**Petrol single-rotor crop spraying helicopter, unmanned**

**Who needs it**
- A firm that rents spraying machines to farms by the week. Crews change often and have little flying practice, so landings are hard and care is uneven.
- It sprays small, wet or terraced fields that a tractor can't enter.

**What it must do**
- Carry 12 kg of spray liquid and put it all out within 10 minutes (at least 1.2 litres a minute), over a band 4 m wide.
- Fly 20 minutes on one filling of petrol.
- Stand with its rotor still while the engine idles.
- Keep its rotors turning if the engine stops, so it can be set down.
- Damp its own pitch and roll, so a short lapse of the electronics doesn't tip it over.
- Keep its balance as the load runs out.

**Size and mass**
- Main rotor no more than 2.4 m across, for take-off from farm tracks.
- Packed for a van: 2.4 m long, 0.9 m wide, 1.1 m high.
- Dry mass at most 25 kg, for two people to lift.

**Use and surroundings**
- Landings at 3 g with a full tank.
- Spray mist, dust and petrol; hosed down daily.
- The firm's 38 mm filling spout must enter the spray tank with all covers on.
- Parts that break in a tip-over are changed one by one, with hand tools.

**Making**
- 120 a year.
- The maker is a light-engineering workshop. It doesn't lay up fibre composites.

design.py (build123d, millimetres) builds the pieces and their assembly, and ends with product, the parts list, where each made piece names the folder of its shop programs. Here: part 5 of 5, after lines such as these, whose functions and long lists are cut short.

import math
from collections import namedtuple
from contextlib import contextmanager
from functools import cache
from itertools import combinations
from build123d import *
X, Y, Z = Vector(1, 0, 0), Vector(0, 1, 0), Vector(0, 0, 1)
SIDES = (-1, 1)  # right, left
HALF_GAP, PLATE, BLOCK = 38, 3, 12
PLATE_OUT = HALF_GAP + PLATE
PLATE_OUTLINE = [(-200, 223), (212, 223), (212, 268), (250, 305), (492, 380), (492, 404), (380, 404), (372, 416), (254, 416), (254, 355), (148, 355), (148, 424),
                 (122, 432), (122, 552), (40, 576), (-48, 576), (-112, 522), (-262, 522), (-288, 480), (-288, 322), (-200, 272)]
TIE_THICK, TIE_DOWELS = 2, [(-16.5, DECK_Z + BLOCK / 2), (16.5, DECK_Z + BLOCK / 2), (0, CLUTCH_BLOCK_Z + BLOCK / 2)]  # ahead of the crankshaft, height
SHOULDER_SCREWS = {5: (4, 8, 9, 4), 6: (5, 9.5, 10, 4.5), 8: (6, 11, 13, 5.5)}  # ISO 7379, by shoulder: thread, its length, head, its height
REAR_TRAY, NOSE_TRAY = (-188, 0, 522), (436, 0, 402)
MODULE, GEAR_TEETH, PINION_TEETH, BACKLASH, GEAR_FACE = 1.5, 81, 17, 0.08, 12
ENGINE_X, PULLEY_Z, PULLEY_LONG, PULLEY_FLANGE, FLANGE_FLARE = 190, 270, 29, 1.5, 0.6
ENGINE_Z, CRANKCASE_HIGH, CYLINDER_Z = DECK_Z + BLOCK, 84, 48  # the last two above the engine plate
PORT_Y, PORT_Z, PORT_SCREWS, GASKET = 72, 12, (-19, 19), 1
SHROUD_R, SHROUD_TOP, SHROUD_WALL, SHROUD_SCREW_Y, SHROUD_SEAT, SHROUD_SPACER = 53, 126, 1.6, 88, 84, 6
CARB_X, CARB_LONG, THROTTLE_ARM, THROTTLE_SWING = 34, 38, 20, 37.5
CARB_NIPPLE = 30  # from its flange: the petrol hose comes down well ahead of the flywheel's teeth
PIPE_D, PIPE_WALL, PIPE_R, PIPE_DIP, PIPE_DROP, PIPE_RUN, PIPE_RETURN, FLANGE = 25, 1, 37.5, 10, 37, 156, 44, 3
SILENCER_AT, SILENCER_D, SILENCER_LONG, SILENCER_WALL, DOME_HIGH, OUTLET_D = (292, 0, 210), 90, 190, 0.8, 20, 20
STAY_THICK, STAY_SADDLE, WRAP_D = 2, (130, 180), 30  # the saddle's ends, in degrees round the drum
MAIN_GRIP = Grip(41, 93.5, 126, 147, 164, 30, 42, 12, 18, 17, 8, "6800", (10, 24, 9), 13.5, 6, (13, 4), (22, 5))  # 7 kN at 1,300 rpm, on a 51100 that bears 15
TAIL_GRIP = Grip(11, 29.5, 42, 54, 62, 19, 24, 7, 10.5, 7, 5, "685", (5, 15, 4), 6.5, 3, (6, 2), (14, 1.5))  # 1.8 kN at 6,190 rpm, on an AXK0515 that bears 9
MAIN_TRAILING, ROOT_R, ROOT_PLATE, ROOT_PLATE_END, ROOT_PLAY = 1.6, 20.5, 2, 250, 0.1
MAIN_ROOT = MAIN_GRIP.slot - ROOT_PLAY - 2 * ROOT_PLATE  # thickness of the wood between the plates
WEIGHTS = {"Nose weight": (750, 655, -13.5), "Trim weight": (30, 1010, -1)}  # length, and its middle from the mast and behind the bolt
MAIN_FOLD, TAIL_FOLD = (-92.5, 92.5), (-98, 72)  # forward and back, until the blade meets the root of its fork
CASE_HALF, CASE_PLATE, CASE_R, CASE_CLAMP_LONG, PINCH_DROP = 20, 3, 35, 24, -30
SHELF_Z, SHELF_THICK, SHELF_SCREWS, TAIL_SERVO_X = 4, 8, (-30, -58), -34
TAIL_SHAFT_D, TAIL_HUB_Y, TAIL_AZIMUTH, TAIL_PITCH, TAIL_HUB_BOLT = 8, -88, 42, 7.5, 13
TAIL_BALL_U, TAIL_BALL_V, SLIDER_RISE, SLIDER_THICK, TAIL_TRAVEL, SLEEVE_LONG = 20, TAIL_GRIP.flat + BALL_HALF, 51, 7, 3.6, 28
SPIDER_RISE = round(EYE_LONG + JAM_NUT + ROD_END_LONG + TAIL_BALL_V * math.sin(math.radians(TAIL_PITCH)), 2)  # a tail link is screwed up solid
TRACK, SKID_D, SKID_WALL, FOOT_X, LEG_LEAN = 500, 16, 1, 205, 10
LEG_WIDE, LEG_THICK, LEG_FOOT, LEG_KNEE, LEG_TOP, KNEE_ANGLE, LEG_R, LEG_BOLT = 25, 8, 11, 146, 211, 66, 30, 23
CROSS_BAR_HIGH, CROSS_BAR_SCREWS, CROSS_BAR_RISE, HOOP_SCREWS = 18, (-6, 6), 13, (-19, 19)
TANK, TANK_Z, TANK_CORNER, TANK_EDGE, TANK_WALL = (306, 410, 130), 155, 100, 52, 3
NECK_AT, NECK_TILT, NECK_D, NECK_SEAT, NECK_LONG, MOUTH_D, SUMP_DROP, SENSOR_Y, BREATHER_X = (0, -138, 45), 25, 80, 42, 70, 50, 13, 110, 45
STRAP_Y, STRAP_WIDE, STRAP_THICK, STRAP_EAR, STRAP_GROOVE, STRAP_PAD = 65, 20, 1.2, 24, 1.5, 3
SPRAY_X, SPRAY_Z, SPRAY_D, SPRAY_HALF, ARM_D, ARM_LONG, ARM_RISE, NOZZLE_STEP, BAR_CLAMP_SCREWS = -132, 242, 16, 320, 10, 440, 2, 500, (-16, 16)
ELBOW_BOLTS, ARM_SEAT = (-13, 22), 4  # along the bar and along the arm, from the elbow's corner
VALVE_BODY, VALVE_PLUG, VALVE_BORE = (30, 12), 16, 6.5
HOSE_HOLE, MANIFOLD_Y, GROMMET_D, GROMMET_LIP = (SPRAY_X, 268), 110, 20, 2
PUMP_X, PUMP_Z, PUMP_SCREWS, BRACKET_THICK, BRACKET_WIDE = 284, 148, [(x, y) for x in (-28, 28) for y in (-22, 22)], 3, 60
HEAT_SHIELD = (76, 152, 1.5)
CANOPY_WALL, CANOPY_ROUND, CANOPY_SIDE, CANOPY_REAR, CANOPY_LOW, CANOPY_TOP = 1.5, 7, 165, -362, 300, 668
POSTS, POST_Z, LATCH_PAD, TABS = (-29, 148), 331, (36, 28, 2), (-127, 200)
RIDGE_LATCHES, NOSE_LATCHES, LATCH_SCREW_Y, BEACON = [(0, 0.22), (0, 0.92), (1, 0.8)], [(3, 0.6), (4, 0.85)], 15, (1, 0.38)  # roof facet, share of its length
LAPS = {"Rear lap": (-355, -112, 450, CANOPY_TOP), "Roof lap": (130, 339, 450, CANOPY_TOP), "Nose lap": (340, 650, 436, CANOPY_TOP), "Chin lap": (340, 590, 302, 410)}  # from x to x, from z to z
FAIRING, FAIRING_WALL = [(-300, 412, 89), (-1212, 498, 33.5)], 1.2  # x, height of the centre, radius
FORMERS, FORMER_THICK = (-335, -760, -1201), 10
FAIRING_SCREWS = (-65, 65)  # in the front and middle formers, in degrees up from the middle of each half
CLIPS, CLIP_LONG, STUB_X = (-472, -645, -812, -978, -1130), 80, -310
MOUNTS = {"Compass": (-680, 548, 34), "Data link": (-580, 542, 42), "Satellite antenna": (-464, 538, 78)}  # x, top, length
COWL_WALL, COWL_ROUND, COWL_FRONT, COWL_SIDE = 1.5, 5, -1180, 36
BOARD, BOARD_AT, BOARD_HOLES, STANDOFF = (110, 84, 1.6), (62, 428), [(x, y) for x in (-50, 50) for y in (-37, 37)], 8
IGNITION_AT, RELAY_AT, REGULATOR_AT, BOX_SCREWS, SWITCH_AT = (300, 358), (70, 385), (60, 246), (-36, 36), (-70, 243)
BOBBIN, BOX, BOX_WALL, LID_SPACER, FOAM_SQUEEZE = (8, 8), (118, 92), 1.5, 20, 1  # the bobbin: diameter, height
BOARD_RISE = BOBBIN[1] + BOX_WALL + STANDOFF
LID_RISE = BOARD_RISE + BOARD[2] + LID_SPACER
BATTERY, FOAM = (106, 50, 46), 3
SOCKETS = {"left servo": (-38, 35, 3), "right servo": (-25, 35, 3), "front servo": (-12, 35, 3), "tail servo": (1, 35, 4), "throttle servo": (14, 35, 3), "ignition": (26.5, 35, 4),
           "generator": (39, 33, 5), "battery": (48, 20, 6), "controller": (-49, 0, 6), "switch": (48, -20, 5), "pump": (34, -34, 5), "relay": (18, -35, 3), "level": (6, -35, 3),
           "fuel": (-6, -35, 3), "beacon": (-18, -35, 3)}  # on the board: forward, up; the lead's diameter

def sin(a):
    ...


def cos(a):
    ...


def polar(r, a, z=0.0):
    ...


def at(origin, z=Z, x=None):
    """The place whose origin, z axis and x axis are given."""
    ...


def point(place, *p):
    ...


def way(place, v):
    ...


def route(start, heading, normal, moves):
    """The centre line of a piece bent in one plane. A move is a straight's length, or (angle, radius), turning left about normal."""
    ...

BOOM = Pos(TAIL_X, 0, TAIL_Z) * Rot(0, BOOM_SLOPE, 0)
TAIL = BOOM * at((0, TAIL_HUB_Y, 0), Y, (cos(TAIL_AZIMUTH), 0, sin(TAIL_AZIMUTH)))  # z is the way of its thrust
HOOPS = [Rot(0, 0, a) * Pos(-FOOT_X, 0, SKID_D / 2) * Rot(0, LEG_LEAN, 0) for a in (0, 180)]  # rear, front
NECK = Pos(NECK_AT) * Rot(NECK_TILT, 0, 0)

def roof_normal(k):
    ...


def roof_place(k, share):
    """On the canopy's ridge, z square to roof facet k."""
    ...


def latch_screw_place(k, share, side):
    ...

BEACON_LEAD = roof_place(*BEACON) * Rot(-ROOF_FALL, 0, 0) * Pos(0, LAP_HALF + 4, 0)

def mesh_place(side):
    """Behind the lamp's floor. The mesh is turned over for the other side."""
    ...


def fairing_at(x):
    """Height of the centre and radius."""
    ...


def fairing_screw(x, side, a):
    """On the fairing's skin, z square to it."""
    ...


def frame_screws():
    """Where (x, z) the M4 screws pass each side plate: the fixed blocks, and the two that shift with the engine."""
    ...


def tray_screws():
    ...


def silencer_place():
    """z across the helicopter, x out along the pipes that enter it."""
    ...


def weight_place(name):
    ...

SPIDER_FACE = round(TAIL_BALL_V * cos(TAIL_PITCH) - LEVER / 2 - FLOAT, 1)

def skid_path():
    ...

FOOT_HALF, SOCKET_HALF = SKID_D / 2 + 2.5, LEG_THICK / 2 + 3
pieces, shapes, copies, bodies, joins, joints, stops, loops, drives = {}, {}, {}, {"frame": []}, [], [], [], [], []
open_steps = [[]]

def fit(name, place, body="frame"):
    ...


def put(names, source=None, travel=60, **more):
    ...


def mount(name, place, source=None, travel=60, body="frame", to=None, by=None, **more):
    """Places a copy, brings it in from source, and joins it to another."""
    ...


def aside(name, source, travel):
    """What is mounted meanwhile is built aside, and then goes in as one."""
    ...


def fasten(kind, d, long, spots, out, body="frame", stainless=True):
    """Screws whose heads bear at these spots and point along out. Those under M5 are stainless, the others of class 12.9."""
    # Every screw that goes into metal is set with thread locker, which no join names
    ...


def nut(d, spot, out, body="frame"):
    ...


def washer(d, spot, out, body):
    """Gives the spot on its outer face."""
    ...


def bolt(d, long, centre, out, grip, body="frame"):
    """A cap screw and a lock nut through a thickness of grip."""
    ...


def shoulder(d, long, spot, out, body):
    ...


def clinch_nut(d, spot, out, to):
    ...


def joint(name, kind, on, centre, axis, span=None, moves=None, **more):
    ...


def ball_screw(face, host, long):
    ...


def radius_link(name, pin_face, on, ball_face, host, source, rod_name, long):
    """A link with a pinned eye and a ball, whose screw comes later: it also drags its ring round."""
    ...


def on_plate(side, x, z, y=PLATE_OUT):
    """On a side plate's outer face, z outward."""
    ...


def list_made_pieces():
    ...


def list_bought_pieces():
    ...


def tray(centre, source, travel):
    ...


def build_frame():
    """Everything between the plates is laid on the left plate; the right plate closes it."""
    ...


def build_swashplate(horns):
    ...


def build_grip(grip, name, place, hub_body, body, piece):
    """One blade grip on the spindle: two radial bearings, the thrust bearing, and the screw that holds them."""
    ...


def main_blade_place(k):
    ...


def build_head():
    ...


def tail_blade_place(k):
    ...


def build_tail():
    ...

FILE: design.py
def build_tail_rotor():
    mount("Tail hub", TAIL, -Y, 25, "tail shaft")
    bolt(3, 22, point(TAIL, 0, 0, TAIL_HUB_BOLT), way(TAIL, Y), 16, "tail shaft")
    mount("Tail spindle", TAIL * at((0, 0, 0), X), way(TAIL, X), 50, "tail shaft")
    fasten("set", 4, 6, [point(TAIL, 0, 0, -8.5)], -Y, "tail shaft")
    for k in range(2):
        name, half = f"tail pitch {k + 1}", TAIL * Rot(0, 0, 180 * k)
        build_grip(TAIL_GRIP, f"tail grip {k + 1}", tail_blade_place(k), "tail shaft", name, "Tail grip")
        joint(name, "hinge", "tail shaft", point(half, TAIL_GRIP.start, 0, 0), way(half, -X), [-10 - TAIL_PITCH, 25 - TAIL_PITCH])
        flat = tail_blade_place(k) * at((TAIL_BALL_U, -TAIL_GRIP.flat, 0), -Y)
        radius_link(f"tail link {k + 1}", half * at((TAIL_BALL_U, -SPIDER_FACE, SPIDER_RISE), -Y), "tail spider", flat, name, way(half, -Y), "Link stud", 12)
        ball_screw(flat, name, 14)


def build_exhaust():
    drum, port = silencer_place(), Pos(ENGINE_X, 0, ENGINE_Z + PORT_Z)
    with aside("exhaust", -Z, 150):  # TIG welded in a jig
        shell = mount("Silencer shell", drum)
        mount("Silencer cap", drum * Pos(0, 0, -SILENCER_LONG / 2 - DOME_HIGH), -Y, 20, to=shell, by="weld")
        cap = mount("Silencer outlet cap", drum * at((0, 0, SILENCER_LONG / 2 + DOME_HIGH), -Z), Y, 20, to=shell, by="weld")
        mount("Tail pipe", drum, Y, 130, to=cap, by="weld")
        for s in SIDES:
            pipe = mount("Header", port * Pos(0, s * PORT_Y, 0), way(drum, X), 25, to=shell, by="weld")
            mount("Header flange", port * Pos(0, s * PORT_Y, -FLANGE), Z, 15, to=pipe, by="weld")
            mount("Exhaust gasket", port * Pos(0, s * PORT_Y, 0), Z, 5)
            mount("Silencer stay", at((0, s * (PLATE_OUT + TIE_THICK) + STAY_THICK * (s > 0), 0), -Y, X), polar(1, sum(STAY_SADDLE) / 2).rotate(Axis.X, 90), 15, to=shell, by="weld")
    fasten("cap", 5, 12, [point(port, 0, s * PORT_Y + y, -FLANGE) for s in SIDES for y in PORT_SCREWS], -Z)
    for k, s in enumerate(SIDES):
        fasten("button", 4, 16, [(x, s * (PLATE_OUT + TIE_THICK + STAY_THICK), z) for x, z in frame_screws()[2]], s * Y)
        mount("Header wrap", port * Pos(0, s * PORT_Y, 0), to=f"Header-{k + 1}", by="tie", in_place="wound")


def build_electrics():
    tray(REAR_TRAY, Z, 30)
    for side in SIDES:
        fasten("button", 3, 8, [(x, side * PLATE_OUT, z) for x, z in tray_screws()], side * Y)
    rear = mount("Foam pad", Pos(REAR_TRAY), Z, 15, to="Tray-2", by="glue")
    mount("Battery cradle", Pos(NOSE_TRAY), Z, 15, to="Tray-1", by="glue")
    battery = mount("Battery", Pos(NOSE_TRAY) * Pos(0, 0, FOAM), Z, 20)
    mount("Battery strap", Pos(NOSE_TRAY), to=battery, by="tie", in_place="tied")
    mount("Flight controller", Pos(REAR_TRAY) * Pos(22, 0, FOAM), Z, 20, to=rear, by="glue")
    mount("Receiver", Pos(REAR_TRAY) * Pos(-42, 0, FOAM), Z, 20, to=rear, by="glue")
    for name, side, spot in (("Ignition", 1, IGNITION_AT), ("Starter fuse", -1, IGNITION_AT), ("Starter relay", -1, RELAY_AT)):
        mount(name, on_plate(side, *spot), side * Y, 20)
        fasten("button", 3, 6, [point(on_plate(side, *spot), x, 0, 2) for x in BOX_SCREWS], side * Y)
    board = on_plate(1, *BOARD_AT)
    corners = lambda name, rise: put([fit(name, board * Pos(x, y, rise)) for x, y in BOARD_HOLES], Y, 30)
    corners("Bobbin", 0)
    mount("Board box", board * Pos(0, 0, BOBBIN[1]), Y, 20)
    corners("Board spacer", BOARD_RISE - STANDOFF)
    mount("Power board", board * Pos(0, 0, BOARD_RISE), Y, 30)
    corners("Lid spacer", BOARD_RISE + BOARD[2])
    with aside("board lid", Y, 15):
        lid = mount("Board lid", board * Pos(0, 0, LID_RISE))
        mount("Lid seal", board * Pos(0, 0, LID_RISE - FOAM), -Y, 10, to=lid, by="glue")
    fasten("button", 3, 6, [point(board, x, y, LID_RISE + BOX_WALL) for x, y in BOARD_HOLES], Y)


def build_pump():
    place = Pos(PUMP_X, 0, PUMP_Z)
    shield = place * Pos(0, 0, BRACKET_THICK + SHROUD_SPACER)
    mount("Pump bracket", Location())
    put([fit("Shroud spacer", place * Pos(x, y, BRACKET_THICK)) for x, y in PUMP_SCREWS], Z, 10)
    with aside("heat shield", Z, 15):
        sheet = mount("Heat shield", shield)
        for x, y in PUMP_SCREWS:
            clinch_nut(4, point(shield, x, y, HEAT_SHIELD[2]), Z, sheet)
    mount("Pump", place, -Z, 30)
    fasten("button", 4, 16, [point(place, x, y, -3) for x, y in PUMP_SCREWS], -Z)
    mount("Strainer", place * at((-23, 36, -28), -X), -X, 15)


def build_landing_gear():
    under = LEG_TOP - LEG_THICK / 2
    for k, hoop in enumerate(HOOPS):
        down = way(hoop, -Z)
        mount("Leg hoop", hoop, down, 30)
        if k:
            with aside("pump bracket", down, 20):
                build_pump()
        fasten("button", 5, 20, [point(hoop, 0, y, under - k * BRACKET_THICK) for y in HOOP_SCREWS], down)
        for s in SIDES:
            mount("Foot", hoop * Pos(0, s * TRACK / 2, 0) * Rot(0, -LEG_LEAN, 0), down, 30)
            bolt(4, 20, point(hoop, 0, s * TRACK / 2, LEG_BOLT), way(hoop, s * Y), 2 * SOCKET_HALF)
    for s in SIDES:
        skid, line = Pos(0, s * TRACK / 2, SKID_D / 2), route(*skid_path())
        with aside(f"skid {s + 2}", -Z, 30):
            tube_ = mount("Skid", skid)
            for end, out in ((line @ 0, -(line % 0)), (line @ 1, line % 1)):
                mount("Skid plug", skid * at(end, out), out, 20, to=tube_, by="glue")
        for x in (-FOOT_X, FOOT_X):
            bolt(4, 30, point(skid, x, 0, 0), s * Y, 2 * FOOT_HALF)


def nozzle(name, place, source, travel, to):
    with aside(f"nozzle {len(copies.get('Nozzle tip', ())) + 1}", source, travel):
        mount(name, place, to=to, by="clamp")
        mount("Nozzle tip", place * at((0, -50, 0), -Y), way(place, -Y), 15)


def build_spray():
    bar = mount("Spray bar", at((SPRAY_X, SPRAY_HALF, SPRAY_Z), -Y, X), -Y, 2 * SPRAY_HALF)
    for s in SIDES:
        out, clamp = s * Y, on_plate(s, SPRAY_X, SPRAY_Z)
        outward = lambda y: at((SPRAY_X, s * y, SPRAY_Z), out, -s * X)
        mount("Bar clamp", clamp, out, SPRAY_HALF)
        fasten("button", 3, 8, [point(clamp, x, 0, 4) for x in BAR_CLAMP_SCREWS], out)
        bolt(3, 30, point(clamp, 0, 0, 12), Z, 22)
        if s > 0:
            mount("Manifold", outward(MANIFOLD_Y), out, SPRAY_HALF, to=bar, by="clamp")
        nozzle("Inner nozzle", outward(NOZZLE_STEP / 2), out, 100, bar)
        mount("Spray elbow", outward(SPRAY_HALF), out, 35)
        bolt(3, 30, point(outward(SPRAY_HALF), 0, 0, ELBOW_BOLTS[0]), X, SPRAY_D + 6)
        arm_place = outward(SPRAY_HALF) * Rot(-ARM_RISE, 0, 0)
        arm = mount("Spray arm", arm_place * Pos(0, 0, ARM_SEAT), way(arm_place, Z), 40)
        bolt(3, 22, point(arm_place, 0, 0, ELBOW_BOLTS[1]), X, ARM_D + 6)
        nozzle("Outer nozzle", arm_place * Pos(0, 0, 1.5 * NOZZLE_STEP - SPRAY_HALF), way(arm_place, Z), 50, arm)
    for k, s in enumerate((1, -1)):
        mount("Tank pad", Pos(0, s * (HALF_GAP + PLATE / 2), PLATE_OUTLINE[0][1]), -Z, 15, to=f"Side plate-{k + 1}", by="clamp")  # the straps squeeze it by a seventh
    place = Pos(0, 0, TANK_Z)
    with aside("spray tank", -Z, 300):
        tank = mount("Spray tank", place)
        sump = place * at((0, 0, -TANK[2] / 2 - SUMP_DROP), -Z, Y)
        rubber, outlet = mount("Tank grommet", sump, -Z, 10, to=tank, by="press"), sump * Pos(0, 0, GROMMET_LIP)
        valve = put([fit("Tank outlet", outlet), fit("Outlet plug", outlet, "outlet valve")], -Z, 15)
        joins.append([valve[0], rubber, "press"])
        joint("outlet valve", "hinge", "frame", outlet.position, Z, [0, 180], holds_by=valve)  # to the pump at 0, shut at 90, to the drain at 180
        for name, x, travel in (("Level switch", 0, 125), ("Breather", BREATHER_X, 15)):
            hole = place * Pos(x, SENSOR_Y, TANK[2] / 2)
            rubber = mount("Tank grommet", hole, Z, 10, to=tank, by="press")
            mount(name, hole * Pos(0, 0, GROMMET_LIP), Z, travel, to=rubber, by="press")
        mount("Filler neck", place * NECK, way(NECK, Z), 15, to=tank, by="weld")
        mount("Tank cap", place * NECK * Pos(0, 0, NECK_LONG), way(NECK, Z), 30)
    for s in SIDES:
        mount("Tank strap", Pos(0, s * STRAP_Y, 0), -Z, 140)
    for hoop in HOOPS:
        pads = [hoop * Pos(0, s * STRAP_Y, LEG_TOP - LEG_THICK / 2 - STRAP_THICK - STRAP_PAD) for s in SIDES]
        put([fit("Strap pad", pad) for pad in pads], way(hoop, -Z), 10)
        fasten("button", 4, 12, [pad.position for pad in pads], way(hoop, -Z))


def build_covers():
    halves = [mount(f"Fairing {name}", Location(), s * Y, 100) for s, name in zip(SIDES, ("right", "left"))]
    for screw in [fairing_screw(x, s, a) for s in SIDES for x in FORMERS[:-1] for a in FAIRING_SCREWS]:
        fasten("tapping", 2.9, 13, [screw.position], way(screw, Z))
    keel = [Vector(x, 0, z - r) for x, z, r in FAIRING]
    along = (keel[0] - keel[1]).normalized()
    for name, x in [("Stub antenna", STUB_X), *(("Cable clip", x) for x in CLIPS)]:
        spot = keel[0] + along * ((x - keel[0].X) / along.X)
        mount(name, at(spot, along.cross(Y), along), -Z, 15, to=halves[1], by="glue")
    for name, (x, top, long) in MOUNTS.items():
        table = mount(f"{name} mount", Location(), Z, 20, to=halves[1], by="glue")
        under = name == "Data link"
        mount(name, Pos(x + (8 if long > 50 else 0), 0, top - 2.5 * under), -Y if under else Z, 35, to=table, by="glue")
    z, _ = fairing_at(FORMERS[-1])
    for s, name in zip(SIDES, ("right", "left")):
        mount(f"Cowl {name}", Location(), s * Y, 110)
        fasten("tapping", 2.9, 13, [(FORMERS[-1], s * COWL_SIDE, z)], s * Y)
        fasten("button", 3, 20, [point(BOOM, SHELF_SCREWS[1], s * (CASE_HALF + CASE_PLATE + 10), SHELF_Z + SHELF_THICK / 2)], s * Y)
    for s, name in zip(SIDES, ("right", "left")):
        with aside(f"canopy {name}", s * Y, 180):
            half = mount(f"Canopy {name}", Location())
            for latch in RIDGE_LATCHES + NOSE_LATCHES:
                under = latch_screw_place(*latch, s) * at((0, 0, -CANOPY_WALL - 0.08), -Z)
                block_ = mount("Screw block", under, way(under, Z), 12, to=half, by="glue")
                mount("Insert M3", under * Pos(0, 0, 8), way(under, Z), 10, to=block_, by="press")
            mount("Intake mesh", mesh_place(s), way(mesh_place(s), -s * Z), 10, to=half, by="glue")
            for strip in LAPS if s > 0 else ():
                mount(strip, Location(), -Y, 20, to=half, by="glue")
        for x in POSTS:
            mount("Latch pad", at((x, s * CANOPY_SIDE, POST_Z), s * Y, -s * X), s * Y, 10)
            mount("Latch knob", on_plate(s, x, POST_Z, CANOPY_SIDE + LATCH_PAD[2]), s * Y, 16)
        for x in TABS:
            mount("Edge tab", at((x, s * CANOPY_SIDE, POST_Z - 8), s * Y, -s * X), s * Y, 10, to=half, by="glue")
    for k, share in RIDGE_LATCHES + NOSE_LATCHES:
        mount("Ridge latch" if (k, share) in RIDGE_LATCHES else "Nose latch", roof_place(k, share), roof_normal(k), 15)
        for s in SIDES:
            screw = latch_screw_place(k, share, s)
            fasten("button", 3, 12, [point(screw, 0, 0, 2.5)], way(screw, Z))
    base = mount("Beacon seat", roof_place(*BEACON), roof_normal(BEACON[0]), 15, to=half, by="glue")
    mount("Beacon", roof_place(*BEACON) * Pos(0, 0, 3), roof_normal(BEACON[0]), 15, to=base, by="glue")


def blade_bolt(grip, place, body, blade, fold, held):
    """The shoulder ends 1 mm short of the far cheek, so the nut sets the blade's drag. The blade leads, lags and folds about it."""
    d, down = SHOULDER_SCREWS[grip.bolt_d][0], way(place, -Z)
    shoulder(grip.bolt_d, round(2 * grip.cheek - 1), point(place, grip.bolt, 0, grip.cheek), -down, body)
    nut(d, washer(d, point(place, grip.bolt, 0, -grip.cheek), down, body), down, body)
    joint(blade, "hinge", body, point(place, grip.bolt, 0, 0), -down, list(fold), holds_by=held)


def build_blades():
    for k in range(2):
        place, name = main_blade_place(k), f"main blade {k + 1}"
        with aside(name, way(place, X), 45):
            wood = mount("Main blade", place, body=name)
            for weight in WEIGHTS:
                mount(weight, place * weight_place(weight), way(place, -Z), 12, name, wood, "glue")
            for s, z in zip(SIDES, (-MAIN_ROOT / 2 - ROOT_PLATE, MAIN_ROOT / 2)):
                plate = mount("Root plate", place * Pos(0, 0, z), way(place, s * Z), 10, name, wood, "glue")
        blade_bolt(MAIN_GRIP, place, f"blade pitch {k + 1}", name, MAIN_FOLD, [f"Main grip-{k + 1}", plate])
    for k in range(2):
        place, name = tail_blade_place(k), f"tail blade {k + 1}"
        with aside(name, way(place, X), 45):
            blade = mount("Tail blade", place, body=name)
            mount("Blade bush", place * Pos(TAIL_GRIP.bolt, 0, 0), way(place, Z), 10, name, blade, "press")
        blade_bolt(TAIL_GRIP, place, f"tail pitch {k + 1}", name, TAIL_FOLD, [f"Tail grip-{k + 1}", blade])


def build():
    list_made_pieces()
    list_bought_pieces()
    horns = build_frame()
    build_swashplate(horns)
    build_head()
    build_tail()
    build_exhaust()
    build_electrics()
    build_landing_gear()
    build_spray()
    build_covers()
    build_tail_rotor()
    build_blades()


def cable(d, finish, *points):
    """A lead or hose through these points of the frame."""
    p = [Vector(q) for q in points]
    units = [(b - a).normalized() for a, b in zip(p, p[1:])]
    ways = [units[0], *((a + b).normalized() for a, b in zip(units, units[1:])), units[-1]]
    return {"d": d, "finish": finish, "through": [["frame", [round(c, 1) for c in q], [round(c, 3) for c in t]] for q, t in zip(p, ways)]}


def plugged(socket, *points):
    """A lead from its socket on the power board, out through the lid's foam, and round a quarter turn toward its first point."""
    x, z, d = SOCKETS[socket]
    lid = Vector(BOARD_AT[0] + x, PLATE_OUT + LID_RISE + BOX_WALL + 1, BOARD_AT[1] + z)
    toward = Vector(points[0][0] - lid.X, 0, points[0][2] - lid.Z).normalized()
    turn = [lid + (Y * sin(a) + toward * (1 - cos(a))) * 4 * d for a in (0, 30, 60, 90)]
    return cable(d, "black plastic", lid - Y * (LID_SPACER + BOX_WALL), lid - Y * 2 * d, lid - Y, *turn, *points)


def wiring():
    lead = lambda d, *points: cable(d, "black plastic", *points)
    keel = [(x, 0, z - r - 4) for x in (CLIPS[0] + 60, *CLIPS, CLIPS[-1] - 42) for z, r in [fairing_at(x)]]
    in_cowl = [point(BOOM, p) for p in ((77, 1, -42), (66, 10, -35), (48, 15, -34), (20, 15, -30), (-6, 15, -20), (-24, 15.5, -12), (-36, 15, -9), (-46, 10, -8))]
    leads = [plugged("left servo", (25, 90, 488), (27, 78, 495), (30, 60, 496), (34, 40, 496), (37, 24, 510), (36, 17, 528), (25, 16, 535)),
             plugged("right servo", (38, 90, 488), (39, 78, 495), (42, 60, 496), (45, 38, 496), (46, 8, 504), (38, -14, 528), (25, -16, 535)),
             plugged("front servo", (51, 90, 488), (52, 78, 495), (56, 60, 496), (62, 36, 495), (80, -36, 494), (104, -56, 506), (111, -60, 526), (100, -60, 535)),
             plugged("tail servo", (30, 102, 420), (-10, 94, 384), (-70, 68, 356), (-150, 52, 312), (-262, 48, 300), (-315, 14, 308), *keel, (-1205, 0, 450), (-1220, 0, 457), *in_cowl),
             plugged("throttle servo", (120, 90, 494), (200, 62, 498), (280, 24, 466), (350, -36, 430), (366, -58, 408), (355, -60, 395)),
             plugged("ignition", (140, 96, 484), (205, 82, 484), (240, 72, 474), (266, 62, 446), (292, 53, 395), (294, 52, 375)),
             plugged("generator", (100, 96, 497), (98, 78, 503), (96, 48, 499), (94, 30, 486), (92, 26, 460), (90, 32, 400), (86, 34, 340), (72, 34, 290), (66, 33, 259)),
             plugged("battery", (152, 106, 484), (205, 96, 488), (290, 50, 462), (360, 16, 442), (383, 12, 438)),
             plugged("controller", (-50, 96, 478), (-110, 62, 522), (-146, 40, 534), (-150, 22, 534)),
             plugged("switch", (100, 104, 350), (56, 98, 296), (-20, 80, 258), (-62, 62, 245), (-70, 40, 243), (-70, -14, 243)),
             plugged("pump", (112, 90, 335), (138, 60, 284), (190, 50, 234), (202, 44, 180), (212, 0, 148), (232, -58, 132), (250, -94, 125), (272, -102, 123), (284, -86, 123), (284, -70, 123)),
             plugged("relay", (72, 102, 440), (70, 102, 474), (70, 86, 495), (72, 44, 502), (70, -36, 492), (64, -54, 470), (58, -56, 420), (56, -54, 396)),
             plugged("level", (48, 96, 340), (26, 104, 296), (5, 109, 250), (0, SENSOR_Y, TANK_Z + TANK[2] / 2 + 6)),
             plugged("fuel", (16, 92, 378), (-40, 78, 390), (-82, 56, 400), (-90, 34, 402), (-90, -36, 402), (-104, -66, 404), (-160, -84, 402), (-186, -84, 398), (-192, -72, 396)),
             plugged("beacon", (-16, 94, 410), (-70, 82, 476), (-120, 60, 555), point(BEACON_LEAD, 4, 2, -30), point(BEACON_LEAD, 0, 0, -8), point(BEACON_LEAD, 0, 0, 4))]
    leads += [lead(6, (383, -6, 440), (360, -12, 444), (322, -36, 438), (304, -53, 410), (304, -51, 368)),  # battery to fuse
              lead(6, (288, -51, 368), (286, -54, 400), (272, -70, 446), (244, -68, 486), (205, -64, 492), (135, -60, 478), (90, -56, 422), (84, -54, 396)),  # fuse to relay
              lead(6, (70, -54, 396), (71, -52, 414), (80, -36, 428), (100, -10, 420), (118, 0, 412)),  # relay to starter
              lead(6, (383, -17, 432), (360, -24, 436), (290, -56, 462), (205, -78, 484), (150, -66, 483), (132, -44, 470), (124, -24, 450), (124, -12, 436), (126, -8, 425)),  # starter to battery
              lead(5, (270, 56, 360), (256, 64, 362), (244, 100, 380), (232, 122, 393), (214, 125, 395)),  # high tension, left
              lead(5, (270, 48, 361), (254, 47, 361), (241, 30, 361), (240, -44, 361), (244, -100, 378), (232, -122, 393), (214, -125, 395)),  # high tension, right
              lead(4, (165, 24, 430), (160, 28, 418), (146, 30, 398), (124, 31, 372), (104, 33, 342), (90, 34, 295), (80, 33, 259)),  # generator to regulator
              lead(3, (218, 15, 426), (240, 30, 424), (262, 52, 406), (279, 54, 388), (280, 54, 375)),  # Hall sensor
              lead(3, (-217, 0, 531), (-200, 0, 531)),  # receiver
              lead(2, (STUB_X + 6, 0, 320), (-294, 2, 321), (-286, 10, 336), (-287, 24, 420), (-286, 28, 496), (-266, 10, 528), (-243, 0, 531))]  # its antenna
    on_fairing = lambda x, y: (x, y, fairing_at(x)[0] + math.sqrt((fairing_at(x)[1] + 2.5) ** 2 - y * y))
    for start, y, aside_y in (([(-661, 0, 552), (-648, 6, 548), (-636, 20, 526), (-628, 26, 512)], 4, 27), ([(-573, 0, 528), (-552, 0, 526), (-538, -14, 516), (-524, -22, 510)], -4, -24), ([(-428, 0, 546), (-414, 0, 540), (-402, 0, 514)], 0, 0)):
        beside = [on_fairing(x, aside_y) for x in (-615, -580, -545, -505, -465, -420) if x > start[-1][0]]
        leads.append(lead(3, *start, *beside, on_fairing(-372, y), on_fairing(-348, y), on_fairing(-325, y), (-290, y * 3, 516), (-255, 27 + y, 542), (-205, 30 + y, 544), (-188 + y, 22, 536)))
    return leads


def hoses():
    # Each hose is pushed over its barb and held by an ear clamp; clamps and cable ties aren't drawn
    clear, (x, z), top, nipple = "clear", HOSE_HOLE, SPRAY_Z + 19, ENGINE_X + CARB_X + CARB_NIPPLE
    lines = [cable(6, "#d8c84a plastic", (-185, -78, 388), (-178, -100, 391), (-154, -110, 400), (-110, -100, 420), (-20, -76, 462), (110, -84, 484), (195, -90, 486), (240, -82, 496), (260, -48, 486), (260, -6, 456), (nipple, 0, 428), (nipple, 0, 420)),
             cable(6, "#d8c84a plastic", (-200, -50, 316), (-200, -56, 326), (-197, -86, 334), (-194, -112, 349), (-192, -114, 369), (-192, -98, 379), (-192, -78, 380)),  # filling
             cable(6, "#d8c84a plastic", (-199, -78, 388), (-201, -100, 393), (-207, -111, 412), (-218, -102, 434), (-236, -78, 442), (-254, -66, 420), (-256, -64, 340), (-246, -46, 304)),  # vent
             cable(11, clear, (0, 24, 69), (4, 52, 69), (70, 78, 72), (150, 52, 92), (190, 37, 118), (216, 36, 120)),
             cable(10, clear, (284, 70, 123), (278, 104, 126), (240, 128, 158), (190, 128, 222), (110, 130, 244), (-20, 126, 256), (-80, MANIFOLD_Y + 2, top), (x + 20, MANIFOLD_Y, top))]
    for s in SIDES:
        for dx, y in ((4, NOZZLE_STEP / 2), (-4, 1.5 * NOZZLE_STEP)):
            rise = max(0, y - SPRAY_HALF) * sin(ARM_RISE)
            across = [(x + dx, 44, z), (x + dx, -44, z)] * (s < 0)
            along_arm = [(x + dx, s * 250, top), (x + dx, s * 330, top), (x + dx, s * 420, top - 5), (x + dx, s * 610, top)] * (y > SPRAY_HALF)
            barb = [(x + 14 * dx / 4, s * (y - 80), SPRAY_Z + rise + 4), (x + dx / 2, s * (y - 48), SPRAY_Z + rise - 21), (x, s * (y - 22), SPRAY_Z + rise - 25)]
            lines.append(cable(7, clear, (x + dx, MANIFOLD_Y + s * 22, top), (x + dx, MANIFOLD_Y + s * 40, top), *across, *along_arm, *barb))
    return lines


def flight(seconds, mast, lift=0, nod=0, roll=0, throttle=0, rudder=0):
    horns = {"front servo": lift - nod, "left servo": lift + nod / 2 + roll, "right servo": -(lift + nod / 2 - roll)}
    return {"move": {"mast": mast, "seesaw": 0, **horns, "throttle servo": throttle, "tail servo": rudder}, "seconds": seconds, "steady": True}


if __name__ == "__main__":
    build()
    assembly = Compound(children=[
        *copies["Side plate"],  # Side plate
        *copies["Hose grommet"],  # Hose grommet
        *copies["Lead grommet"],  # Lead grommet
        *copies["Edge trim 56x60"],  # Edge trim 56x60
        *copies["Edge trim 88x30"],  # Edge trim 88x30
        *copies["Edge trim 26x88"],  # Edge trim 26x88
        *copies["Edge trim 141x93"],  # Edge trim 141x93
        *copies["Canopy post"],  # Canopy post
        *copies["Button screw M4x10"],  # Button screw M4x10
        *copies["Regulator"],  # Regulator
        *copies["Button screw M3x5"],  # Button screw M3x5
        *copies["Gear deck"],  # Gear deck
        *copies["Bearing 6002 inner ring"],  # Bearing 6002 inner ring
        *copies["Bearing 6002 outer ring"],  # Bearing 6002 outer ring
        *copies["Lip seal 20x35"],  # Lip seal 20x35
        *copies["Bearing 6904 inner ring"],  # Bearing 6904 inner ring
        *copies["Bearing 6904 outer ring"],  # Bearing 6904 outer ring
        *copies["Lip seal 25x40"],  # Lip seal 25x40
        *copies["Dowel 3x10"],  # Dowel 3x10
        *copies["Layshaft"],  # Layshaft
        *copies["Seal sleeve"],  # Seal sleeve
        *copies["Main gear"],  # Main gear
        *copies["Gear gasket"],  # Gear gasket
        *copies["Gear cover"],  # Gear cover
        *copies["Lip seal 25x35"],  # Lip seal 25x35
        *copies["Lip seal 15x24"],  # Lip seal 15x24
        *copies["Button screw M3x8"],  # Button screw M3x8
        *copies["Mast"],  # Mast
        *copies["Cap screw M5x35"],  # Cap screw M5x35
        *copies["Lock nut M5"],  # Lock nut M5
        *copies["Thrust bearing 15 housing washer"],  # Thrust bearing 15 housing washer
        *copies["Thrust bearing 15 shaft washer"],  # Thrust bearing 15 shaft washer
        *copies["Lift collar"],  # Lift collar
        *copies["Long spacer"],  # Long spacer
        *copies["Layshaft pulley"],  # Layshaft pulley
        *copies["Freewheel"],  # Freewheel
        *copies["Layshaft flange"],  # Layshaft flange
        *copies["Button screw M3x6"],  # Button screw M3x6
        *copies["Layshaft washer"],  # Layshaft washer
        *copies["Cap screw M6x14"],  # Cap screw M6x14
        *copies["Front tail pulley"],  # Front tail pulley
        *copies["Tail flange"],  # Tail flange
        *copies["Cap screw M3x20"],  # Cap screw M3x20
        *copies["Lock nut M3"],  # Lock nut M3
        *copies["Mast block"],  # Mast block
        *copies["Engine plate"],  # Engine plate
        *copies["Engine"],  # Engine
        *copies["Crankshaft"],  # Crankshaft
        *copies["Button screw M5x20"],  # Button screw M5x20
        *copies["Starter"],  # Starter
        *copies["Cap screw M4x14"],  # Cap screw M4x14
        *copies["Clutch hub"],  # Clutch hub
        *copies["Garter spring"],  # Garter spring
        *copies["Clutch shoe"],  # Clutch shoe
        *copies["Shoulder screw 6x12"],  # Shoulder screw 6x12
        *copies["Short spacer"],  # Short spacer
        *copies["Engine pulley"],  # Engine pulley
        *copies["Bearing 6801 inner ring"],  # Bearing 6801 inner ring
        *copies["Bearing 6801 outer ring"],  # Bearing 6801 outer ring
        *copies["Engine flange"],  # Engine flange
        *copies["Pulley spacer"],  # Pulley spacer
        *copies["Clutch drum"],  # Clutch drum
        *copies["Clutch liner"],  # Clutch liner
        *copies["Generator stator"],  # Generator stator
        *copies["Ring gear"],  # Ring gear
        *copies["Magnet ring"],  # Magnet ring
        *copies["End washer"],  # End washer
        *copies["Fan"],  # Fan
        *copies["Cap screw M3x5"],  # Cap screw M3x5
        *copies["Shroud spacer"],  # Shroud spacer
        *copies["Fan shroud"],  # Fan shroud
        *copies["Shroud bush"],  # Shroud bush
        *copies["Cap screw M4x20"],  # Cap screw M4x20
        *copies["Carburettor"],  # Carburettor
        *copies["Throttle spindle"],  # Throttle spindle
        *copies["Cap screw M4x45"],  # Cap screw M4x45
        *copies["Air filter"],  # Air filter
        *copies["Main belt"],  # Main belt
        *copies["Shaft block"],  # Shaft block
        *copies["Bearing 6001 inner ring"],  # Bearing 6001 inner ring
        *copies["Bearing 6001 outer ring"],  # Bearing 6001 outer ring
        *copies["Cross bar"],  # Cross bar
        *copies["Boom clamp"],  # Boom clamp
        *copies["Idler block"],  # Idler block
        *copies["Idler sleeve"],  # Idler sleeve
        *copies["Idler wheel"],  # Idler wheel
        *copies["Shoulder screw 5x12"],  # Shoulder screw 5x12
        *copies["Tail belt"],  # Tail belt
        *copies["Fuel tank"],  # Fuel tank
        *copies["Fuel neck"],  # Fuel neck
        *copies["Fuel seal"],  # Fuel seal
        *copies["Fuel cap"],  # Fuel cap
        *copies["Tray"],  # Tray
        *copies["Clinch nut M3"],  # Clinch nut M3
        *copies["Body switch"],  # Body switch
        *copies["Switch nut"],  # Switch nut
        *copies["Fuel filler"],  # Fuel filler
        *copies["Servo case"],  # Servo case
        *copies["Servo output"],  # Servo output
        *copies["Dowel 4x12"],  # Dowel 4x12
        *copies["Engine tie"],  # Engine tie
        *copies["Button screw M4x12"],  # Button screw M4x12
        *copies["Oil filler"],  # Oil filler
        *copies["Throttle rod"],  # Throttle rod
        *copies["Jam nut M3"],  # Jam nut M3
        *copies["Rod end"],  # Rod end
        *copies["Rod end ball"],  # Rod end ball
        *copies["Cap screw M3x14"],  # Cap screw M3x14
        *copies["Swash lower ring"],  # Swash lower ring
        *copies["Dowel 4x28"],  # Dowel 4x28
        *copies["Bearing 6806 inner ring"],  # Bearing 6806 inner ring
        *copies["Bearing 6806 outer ring"],  # Bearing 6806 outer ring
        *copies["Shim 3x9x0.8"],  # Shim 3x9x0.8
        *copies["Swash upper ring"],  # Swash upper ring
        *copies["Swash ball"],  # Swash ball
        *copies["Swash ball race"],  # Swash ball race
        *copies["Swash guide"],  # Swash guide
        *copies["Guide spool"],  # Guide spool
        *copies["Cap screw M3x8"],  # Cap screw M3x8
        *copies["Servo rod"],  # Servo rod
        *copies["Cap screw M3x16"],  # Cap screw M3x16
        *copies["Washout slider"],  # Washout slider
        *copies["Washout arm"],  # Washout arm
        *copies["Radius rod"],  # Radius rod
        *copies["Link eye"],  # Link eye
        *copies["Pivot bush"],  # Pivot bush
        *copies["Cap screw M3x12"],  # Cap screw M3x12
        *copies["Rotor hub"],  # Rotor hub
        *copies["Dowel 3x40"],  # Dowel 3x40
        *copies["Dowel 4x32"],  # Dowel 4x32
        *copies["Damper"],  # Damper
        *copies["Cap screw M5x40"],  # Cap screw M5x40
        *copies["Main spindle"],  # Main spindle
        *copies["Grip spacer"],  # Grip spacer
        *copies["Main grip"],  # Main grip
        *copies["Bearing 6800 inner ring"],  # Bearing 6800 inner ring
        *copies["Bearing 6800 outer ring"],  # Bearing 6800 outer ring
        *copies["Pitch arm"],  # Pitch arm
        *copies["Main backing ring"],  # Main backing ring
        *copies["Thrust bearing 10 housing washer"],  # Thrust bearing 10 housing washer
        *copies["Thrust bearing 10 shaft washer"],  # Thrust bearing 10 shaft washer
        *copies["Main spindle washer"],  # Main spindle washer
        *copies["Cap screw M6x16"],  # Cap screw M6x16
        *copies["Seesaw"],  # Seesaw
        *copies["Bearing 685 inner ring"],  # Bearing 685 inner ring
        *copies["Bearing 685 outer ring"],  # Bearing 685 outer ring
        *copies["Stabiliser bar"],  # Stabiliser bar
        *copies["Shim 5x6.5x0.5"],  # Shim 5x6.5x0.5
        *copies["Paddle arm"],  # Paddle arm
        *copies["Set screw M4x6"],  # Set screw M4x6
        *copies["Paddle rod"],  # Paddle rod
        *copies["Mixing lever"],  # Mixing lever
        *copies["Mixer rod"],  # Mixer rod
        *copies["Pitch rod"],  # Pitch rod
        *copies["Paddle"],  # Paddle
        *copies["Paddle block"],  # Paddle block
        *copies["Paddle sleeve"],  # Paddle sleeve
        *copies["Boom"],  # Boom
        *copies["Front former"],  # Front former
        *copies["Middle former"],  # Middle former
        *copies["Rear former"],  # Rear former
        *copies["Tail clamp"],  # Tail clamp
        *copies["Rear tail pulley"],  # Rear tail pulley
        *copies["Tail plate"],  # Tail plate
        *copies["Bearing F688 inner ring"],  # Bearing F688 inner ring
        *copies["Bearing F688 outer ring"],  # Bearing F688 outer ring
        *copies["Servo shelf"],  # Servo shelf
        *copies["Tail servo case"],  # Tail servo case
        *copies["Tail servo output"],  # Tail servo output
        *copies["Tail strut"],  # Tail strut
        *copies["Tail brace"],  # Tail brace
        *copies["Strut sleeve"],  # Strut sleeve
        *copies["Strut post"],  # Strut post
        *copies["Lever post"],  # Lever post
        *copies["Button screw M3x10"],  # Button screw M3x10
        *copies["Tail shaft"],  # Tail shaft
        *copies["Tail slider"],  # Tail slider
        *copies["Pitch sleeve"],  # Pitch sleeve
        *copies["Tail spider"],  # Tail spider
        *copies["Tail lever"],  # Tail lever
        *copies["Tail servo rod"],  # Tail servo rod
        *copies["Silencer shell"],  # Silencer shell
        *copies["Silencer cap"],  # Silencer cap
        *copies["Silencer outlet cap"],  # Silencer outlet cap
        *copies["Tail pipe"],  # Tail pipe
        *copies["Header"],  # Header
        *copies["Header flange"],  # Header flange
        *copies["Exhaust gasket"],  # Exhaust gasket
        *copies["Silencer stay"],  # Silencer stay
        *copies["Cap screw M5x12"],  # Cap screw M5x12
        *copies["Button screw M4x16"],  # Button screw M4x16
        *copies["Header wrap"],  # Header wrap
        *copies["Foam pad"],  # Foam pad
        *copies["Battery cradle"],  # Battery cradle
        *copies["Battery"],  # Battery
        *copies["Battery strap"],  # Battery strap
        *copies["Flight controller"],  # Flight controller
        *copies["Receiver"],  # Receiver
        *copies["Ignition"],  # Ignition
        *copies["Starter fuse"],  # Starter fuse
        *copies["Starter relay"],  # Starter relay
        *copies["Bobbin"],  # Bobbin
        *copies["Board box"],  # Board box
        *copies["Board spacer"],  # Board spacer
        *copies["Power board"],  # Power board
        *copies["Lid spacer"],  # Lid spacer
        *copies["Board lid"],  # Board lid
        *copies["Lid seal"],  # Lid seal
        *copies["Leg hoop"],  # Leg hoop
        *copies["Foot"],  # Foot
        *copies["Lock nut M4"],  # Lock nut M4
        *copies["Pump bracket"],  # Pump bracket
        *copies["Heat shield"],  # Heat shield
        *copies["Clinch nut M4"],  # Clinch nut M4
        *copies["Pump"],  # Pump
        *copies["Strainer"],  # Strainer
        *copies["Skid"],  # Skid
        *copies["Skid plug"],  # Skid plug
        *copies["Cap screw M4x30"],  # Cap screw M4x30
        *copies["Spray bar"],  # Spray bar
        *copies["Bar clamp"],  # Bar clamp
        *copies["Cap screw M3x30"],  # Cap screw M3x30
        *copies["Inner nozzle"],  # Inner nozzle
        *copies["Nozzle tip"],  # Nozzle tip
        *copies["Spray elbow"],  # Spray elbow
        *copies["Spray arm"],  # Spray arm

        *copies["Cap screw M3x22"],  # Cap screw M3x22
        *copies["Outer nozzle"],  # Outer nozzle
        *copies["Manifold"],  # Manifold
        *copies["Tank pad"],  # Tank pad
        *copies["Spray tank"],  # Spray tank
        *copies["Tank grommet"],  # Tank grommet
        *copies["Tank outlet"],  # Tank outlet
        *copies["Outlet plug"],  # Outlet plug
        *copies["Level switch"],  # Level switch
        *copies["Breather"],  # Breather
        *copies["Filler neck"],  # Filler neck
        *copies["Tank cap"],  # Tank cap
        *copies["Tank strap"],  # Tank strap
        *copies["Strap pad"],  # Strap pad
        *copies["Fairing right"],  # Fairing right
        *copies["Fairing left"],  # Fairing left
        *copies["Stub antenna"],  # Stub antenna
        *copies["Cable clip"],  # Cable clip
        *copies["Compass mount"],  # Compass mount
        *copies["Compass"],  # Compass
        *copies["Data link mount"],  # Data link mount
        *copies["Data link"],  # Data link
        *copies["Satellite antenna mount"],  # Satellite antenna mount
        *copies["Satellite antenna"],  # Satellite antenna
        *copies["Cowl right"],  # Cowl right
        *copies["Tapping screw 2.9x13"],  # Tapping screw 2.9x13
        *copies["Button screw M3x20"],  # Button screw M3x20
        *copies["Cowl left"],  # Cowl left
        *copies["Canopy right"],  # Canopy right
        *copies["Screw block"],  # Screw block
        *copies["Insert M3"],  # Insert M3
        *copies["Intake mesh"],  # Intake mesh
        *copies["Latch pad"],  # Latch pad
        *copies["Latch knob"],  # Latch knob
        *copies["Edge tab"],  # Edge tab
        *copies["Canopy left"],  # Canopy left
        *copies["Rear lap"],  # Rear lap
        *copies["Roof lap"],  # Roof lap
        *copies["Nose lap"],  # Nose lap
        *copies["Chin lap"],  # Chin lap
        *copies["Ridge latch"],  # Ridge latch
        *copies["Button screw M3x12"],  # Button screw M3x12
        *copies["Nose latch"],  # Nose latch
        *copies["Beacon seat"],  # Beacon seat
        *copies["Beacon"],  # Beacon
        *copies["Tail hub"],  # Tail hub
        *copies["Tail spindle"],  # Tail spindle
        *copies["Tail grip"],  # Tail grip
        *copies["Tail backing ring"],  # Tail backing ring
        *copies["Thrust bearing 5 housing washer"],  # Thrust bearing 5 housing washer
        *copies["Thrust bearing 5 shaft washer"],  # Thrust bearing 5 shaft washer
        *copies["Tail spindle washer"],  # Tail spindle washer
        *copies["Cap screw M3x10"],  # Cap screw M3x10
        *copies["Link stud"],  # Link stud
        *copies["Main blade"],  # Main blade
        *copies["Nose weight"],  # Nose weight
        *copies["Trim weight"],  # Trim weight
        *copies["Root plate"],  # Root plate
        *copies["Shoulder screw 8x35"],  # Shoulder screw 8x35
        *copies["Washer M6"],  # Washer M6
        *copies["Lock nut M6"],  # Lock nut M6
        *copies["Tail blade"],  # Tail blade
        *copies["Blade bush"],  # Blade bush
        *copies["Shoulder screw 5x20"],  # Shoulder screw 5x20
        *copies["Washer M4"],  # Washer M4
    ])

    product = {
        "name": "Unmanned petrol crop spraying helicopter",
        "yearly": 120,
        "pieces": pieces,
        "bodies": bodies,
        "joins": joins,
        "joints": joints,
        "stops": stops,
        "loops": loops,
        "couples": [{"follows": "layshaft", "drive": "mast", "ratio": GEAR_TEETH / PINION_TEETH, "between": ["Layshaft-1", "Main gear-1"]},
                    {"follows": "crankshaft", "drive": "layshaft", "between": ["Engine pulley-1", "Layshaft pulley-1"], "belt": "Main belt-1"},
                    {"follows": "tail shaft", "drive": "layshaft", "ratio": 1, "between": ["Rear tail pulley-1", "Front tail pulley-1"], "belt": "Tail belt-1"}],
        "drives": drives,
        "tools": [{"on": "Spray tank-1", "at": [0, 0, TANK_Z], "payload_kg": 12}],
        "balances": True,
        "order": open_steps[0],
        "show": [flight(1, 180), flight(1.2, 540, lift=24, throttle=30, rudder=20), flight(1.2, 900, lift=10, nod=14, throttle=20, rudder=10),
                 flight(1.2, 1260, lift=10, roll=14, throttle=20, rudder=-28), flight(1.4, 1620, lift=-24, throttle=-30)],
        "carries": [{"on": ["Spray tank-1"], "newtons": 120}],
        # Rails: 12.8 V from the battery (3.3 Ah), which the flywheel generator (150 W, 10 A) keeps full through its regulator and a 15 A fuse; the loads take 7 to 9 A in work,
        # and the battery alone carries them for 17 minutes. It passes a 20 A fuse and the body switch to the five servos (2.6 A each when stalled; each on a latching 3 A plug
        # behind a resettable fuse of its own), to the starter relay's coil behind another, and through a 5 A fuse to the pump (3.5 A); coil and pump each have a transistor;
        # 7.4 V, 3 A: the ignition (1 A), switched in its plus lead;
        # 5 V, 3 A: controller, receiver, compass, data link, satellite receiver, beacon and the board's processor, which reads the level switch, the fuel sender and the ignition's pulses.
        # The starter hangs on the battery through a 60 A fuse and its relay, on 6 mm2 leads. The body switch or the transmitter's stop switch cuts the ignition and so stops the engine.
        "cables": wiring() + hoses(),
        # The ties' dowel holes are reamed through tie and block at once, with the block lined up on the crankshaft.
        "tolerances": {"together": [["Engine tie", "Engine plate"], ["Engine tie", "Shaft block"]]},
        "spec": {"flows": [{"of": "water", "bar": 0.05, "in": list(point(NECK, 0, 0, NECK_SEAT) + Z * TANK_Z), "out": [0, y, TANK_Z - TANK[2] / 2 - SUMP_DROP - GROMMET_LIP - VALVE_BODY[1] / 2],
                            "open": {"outlet valve": turn}, "shut": {"outlet valve": 90}, "bore": 6} for y, turn in ((28, 0), (-20, 180))],
                 "volts": 12.8, "grams": 18300},
    }
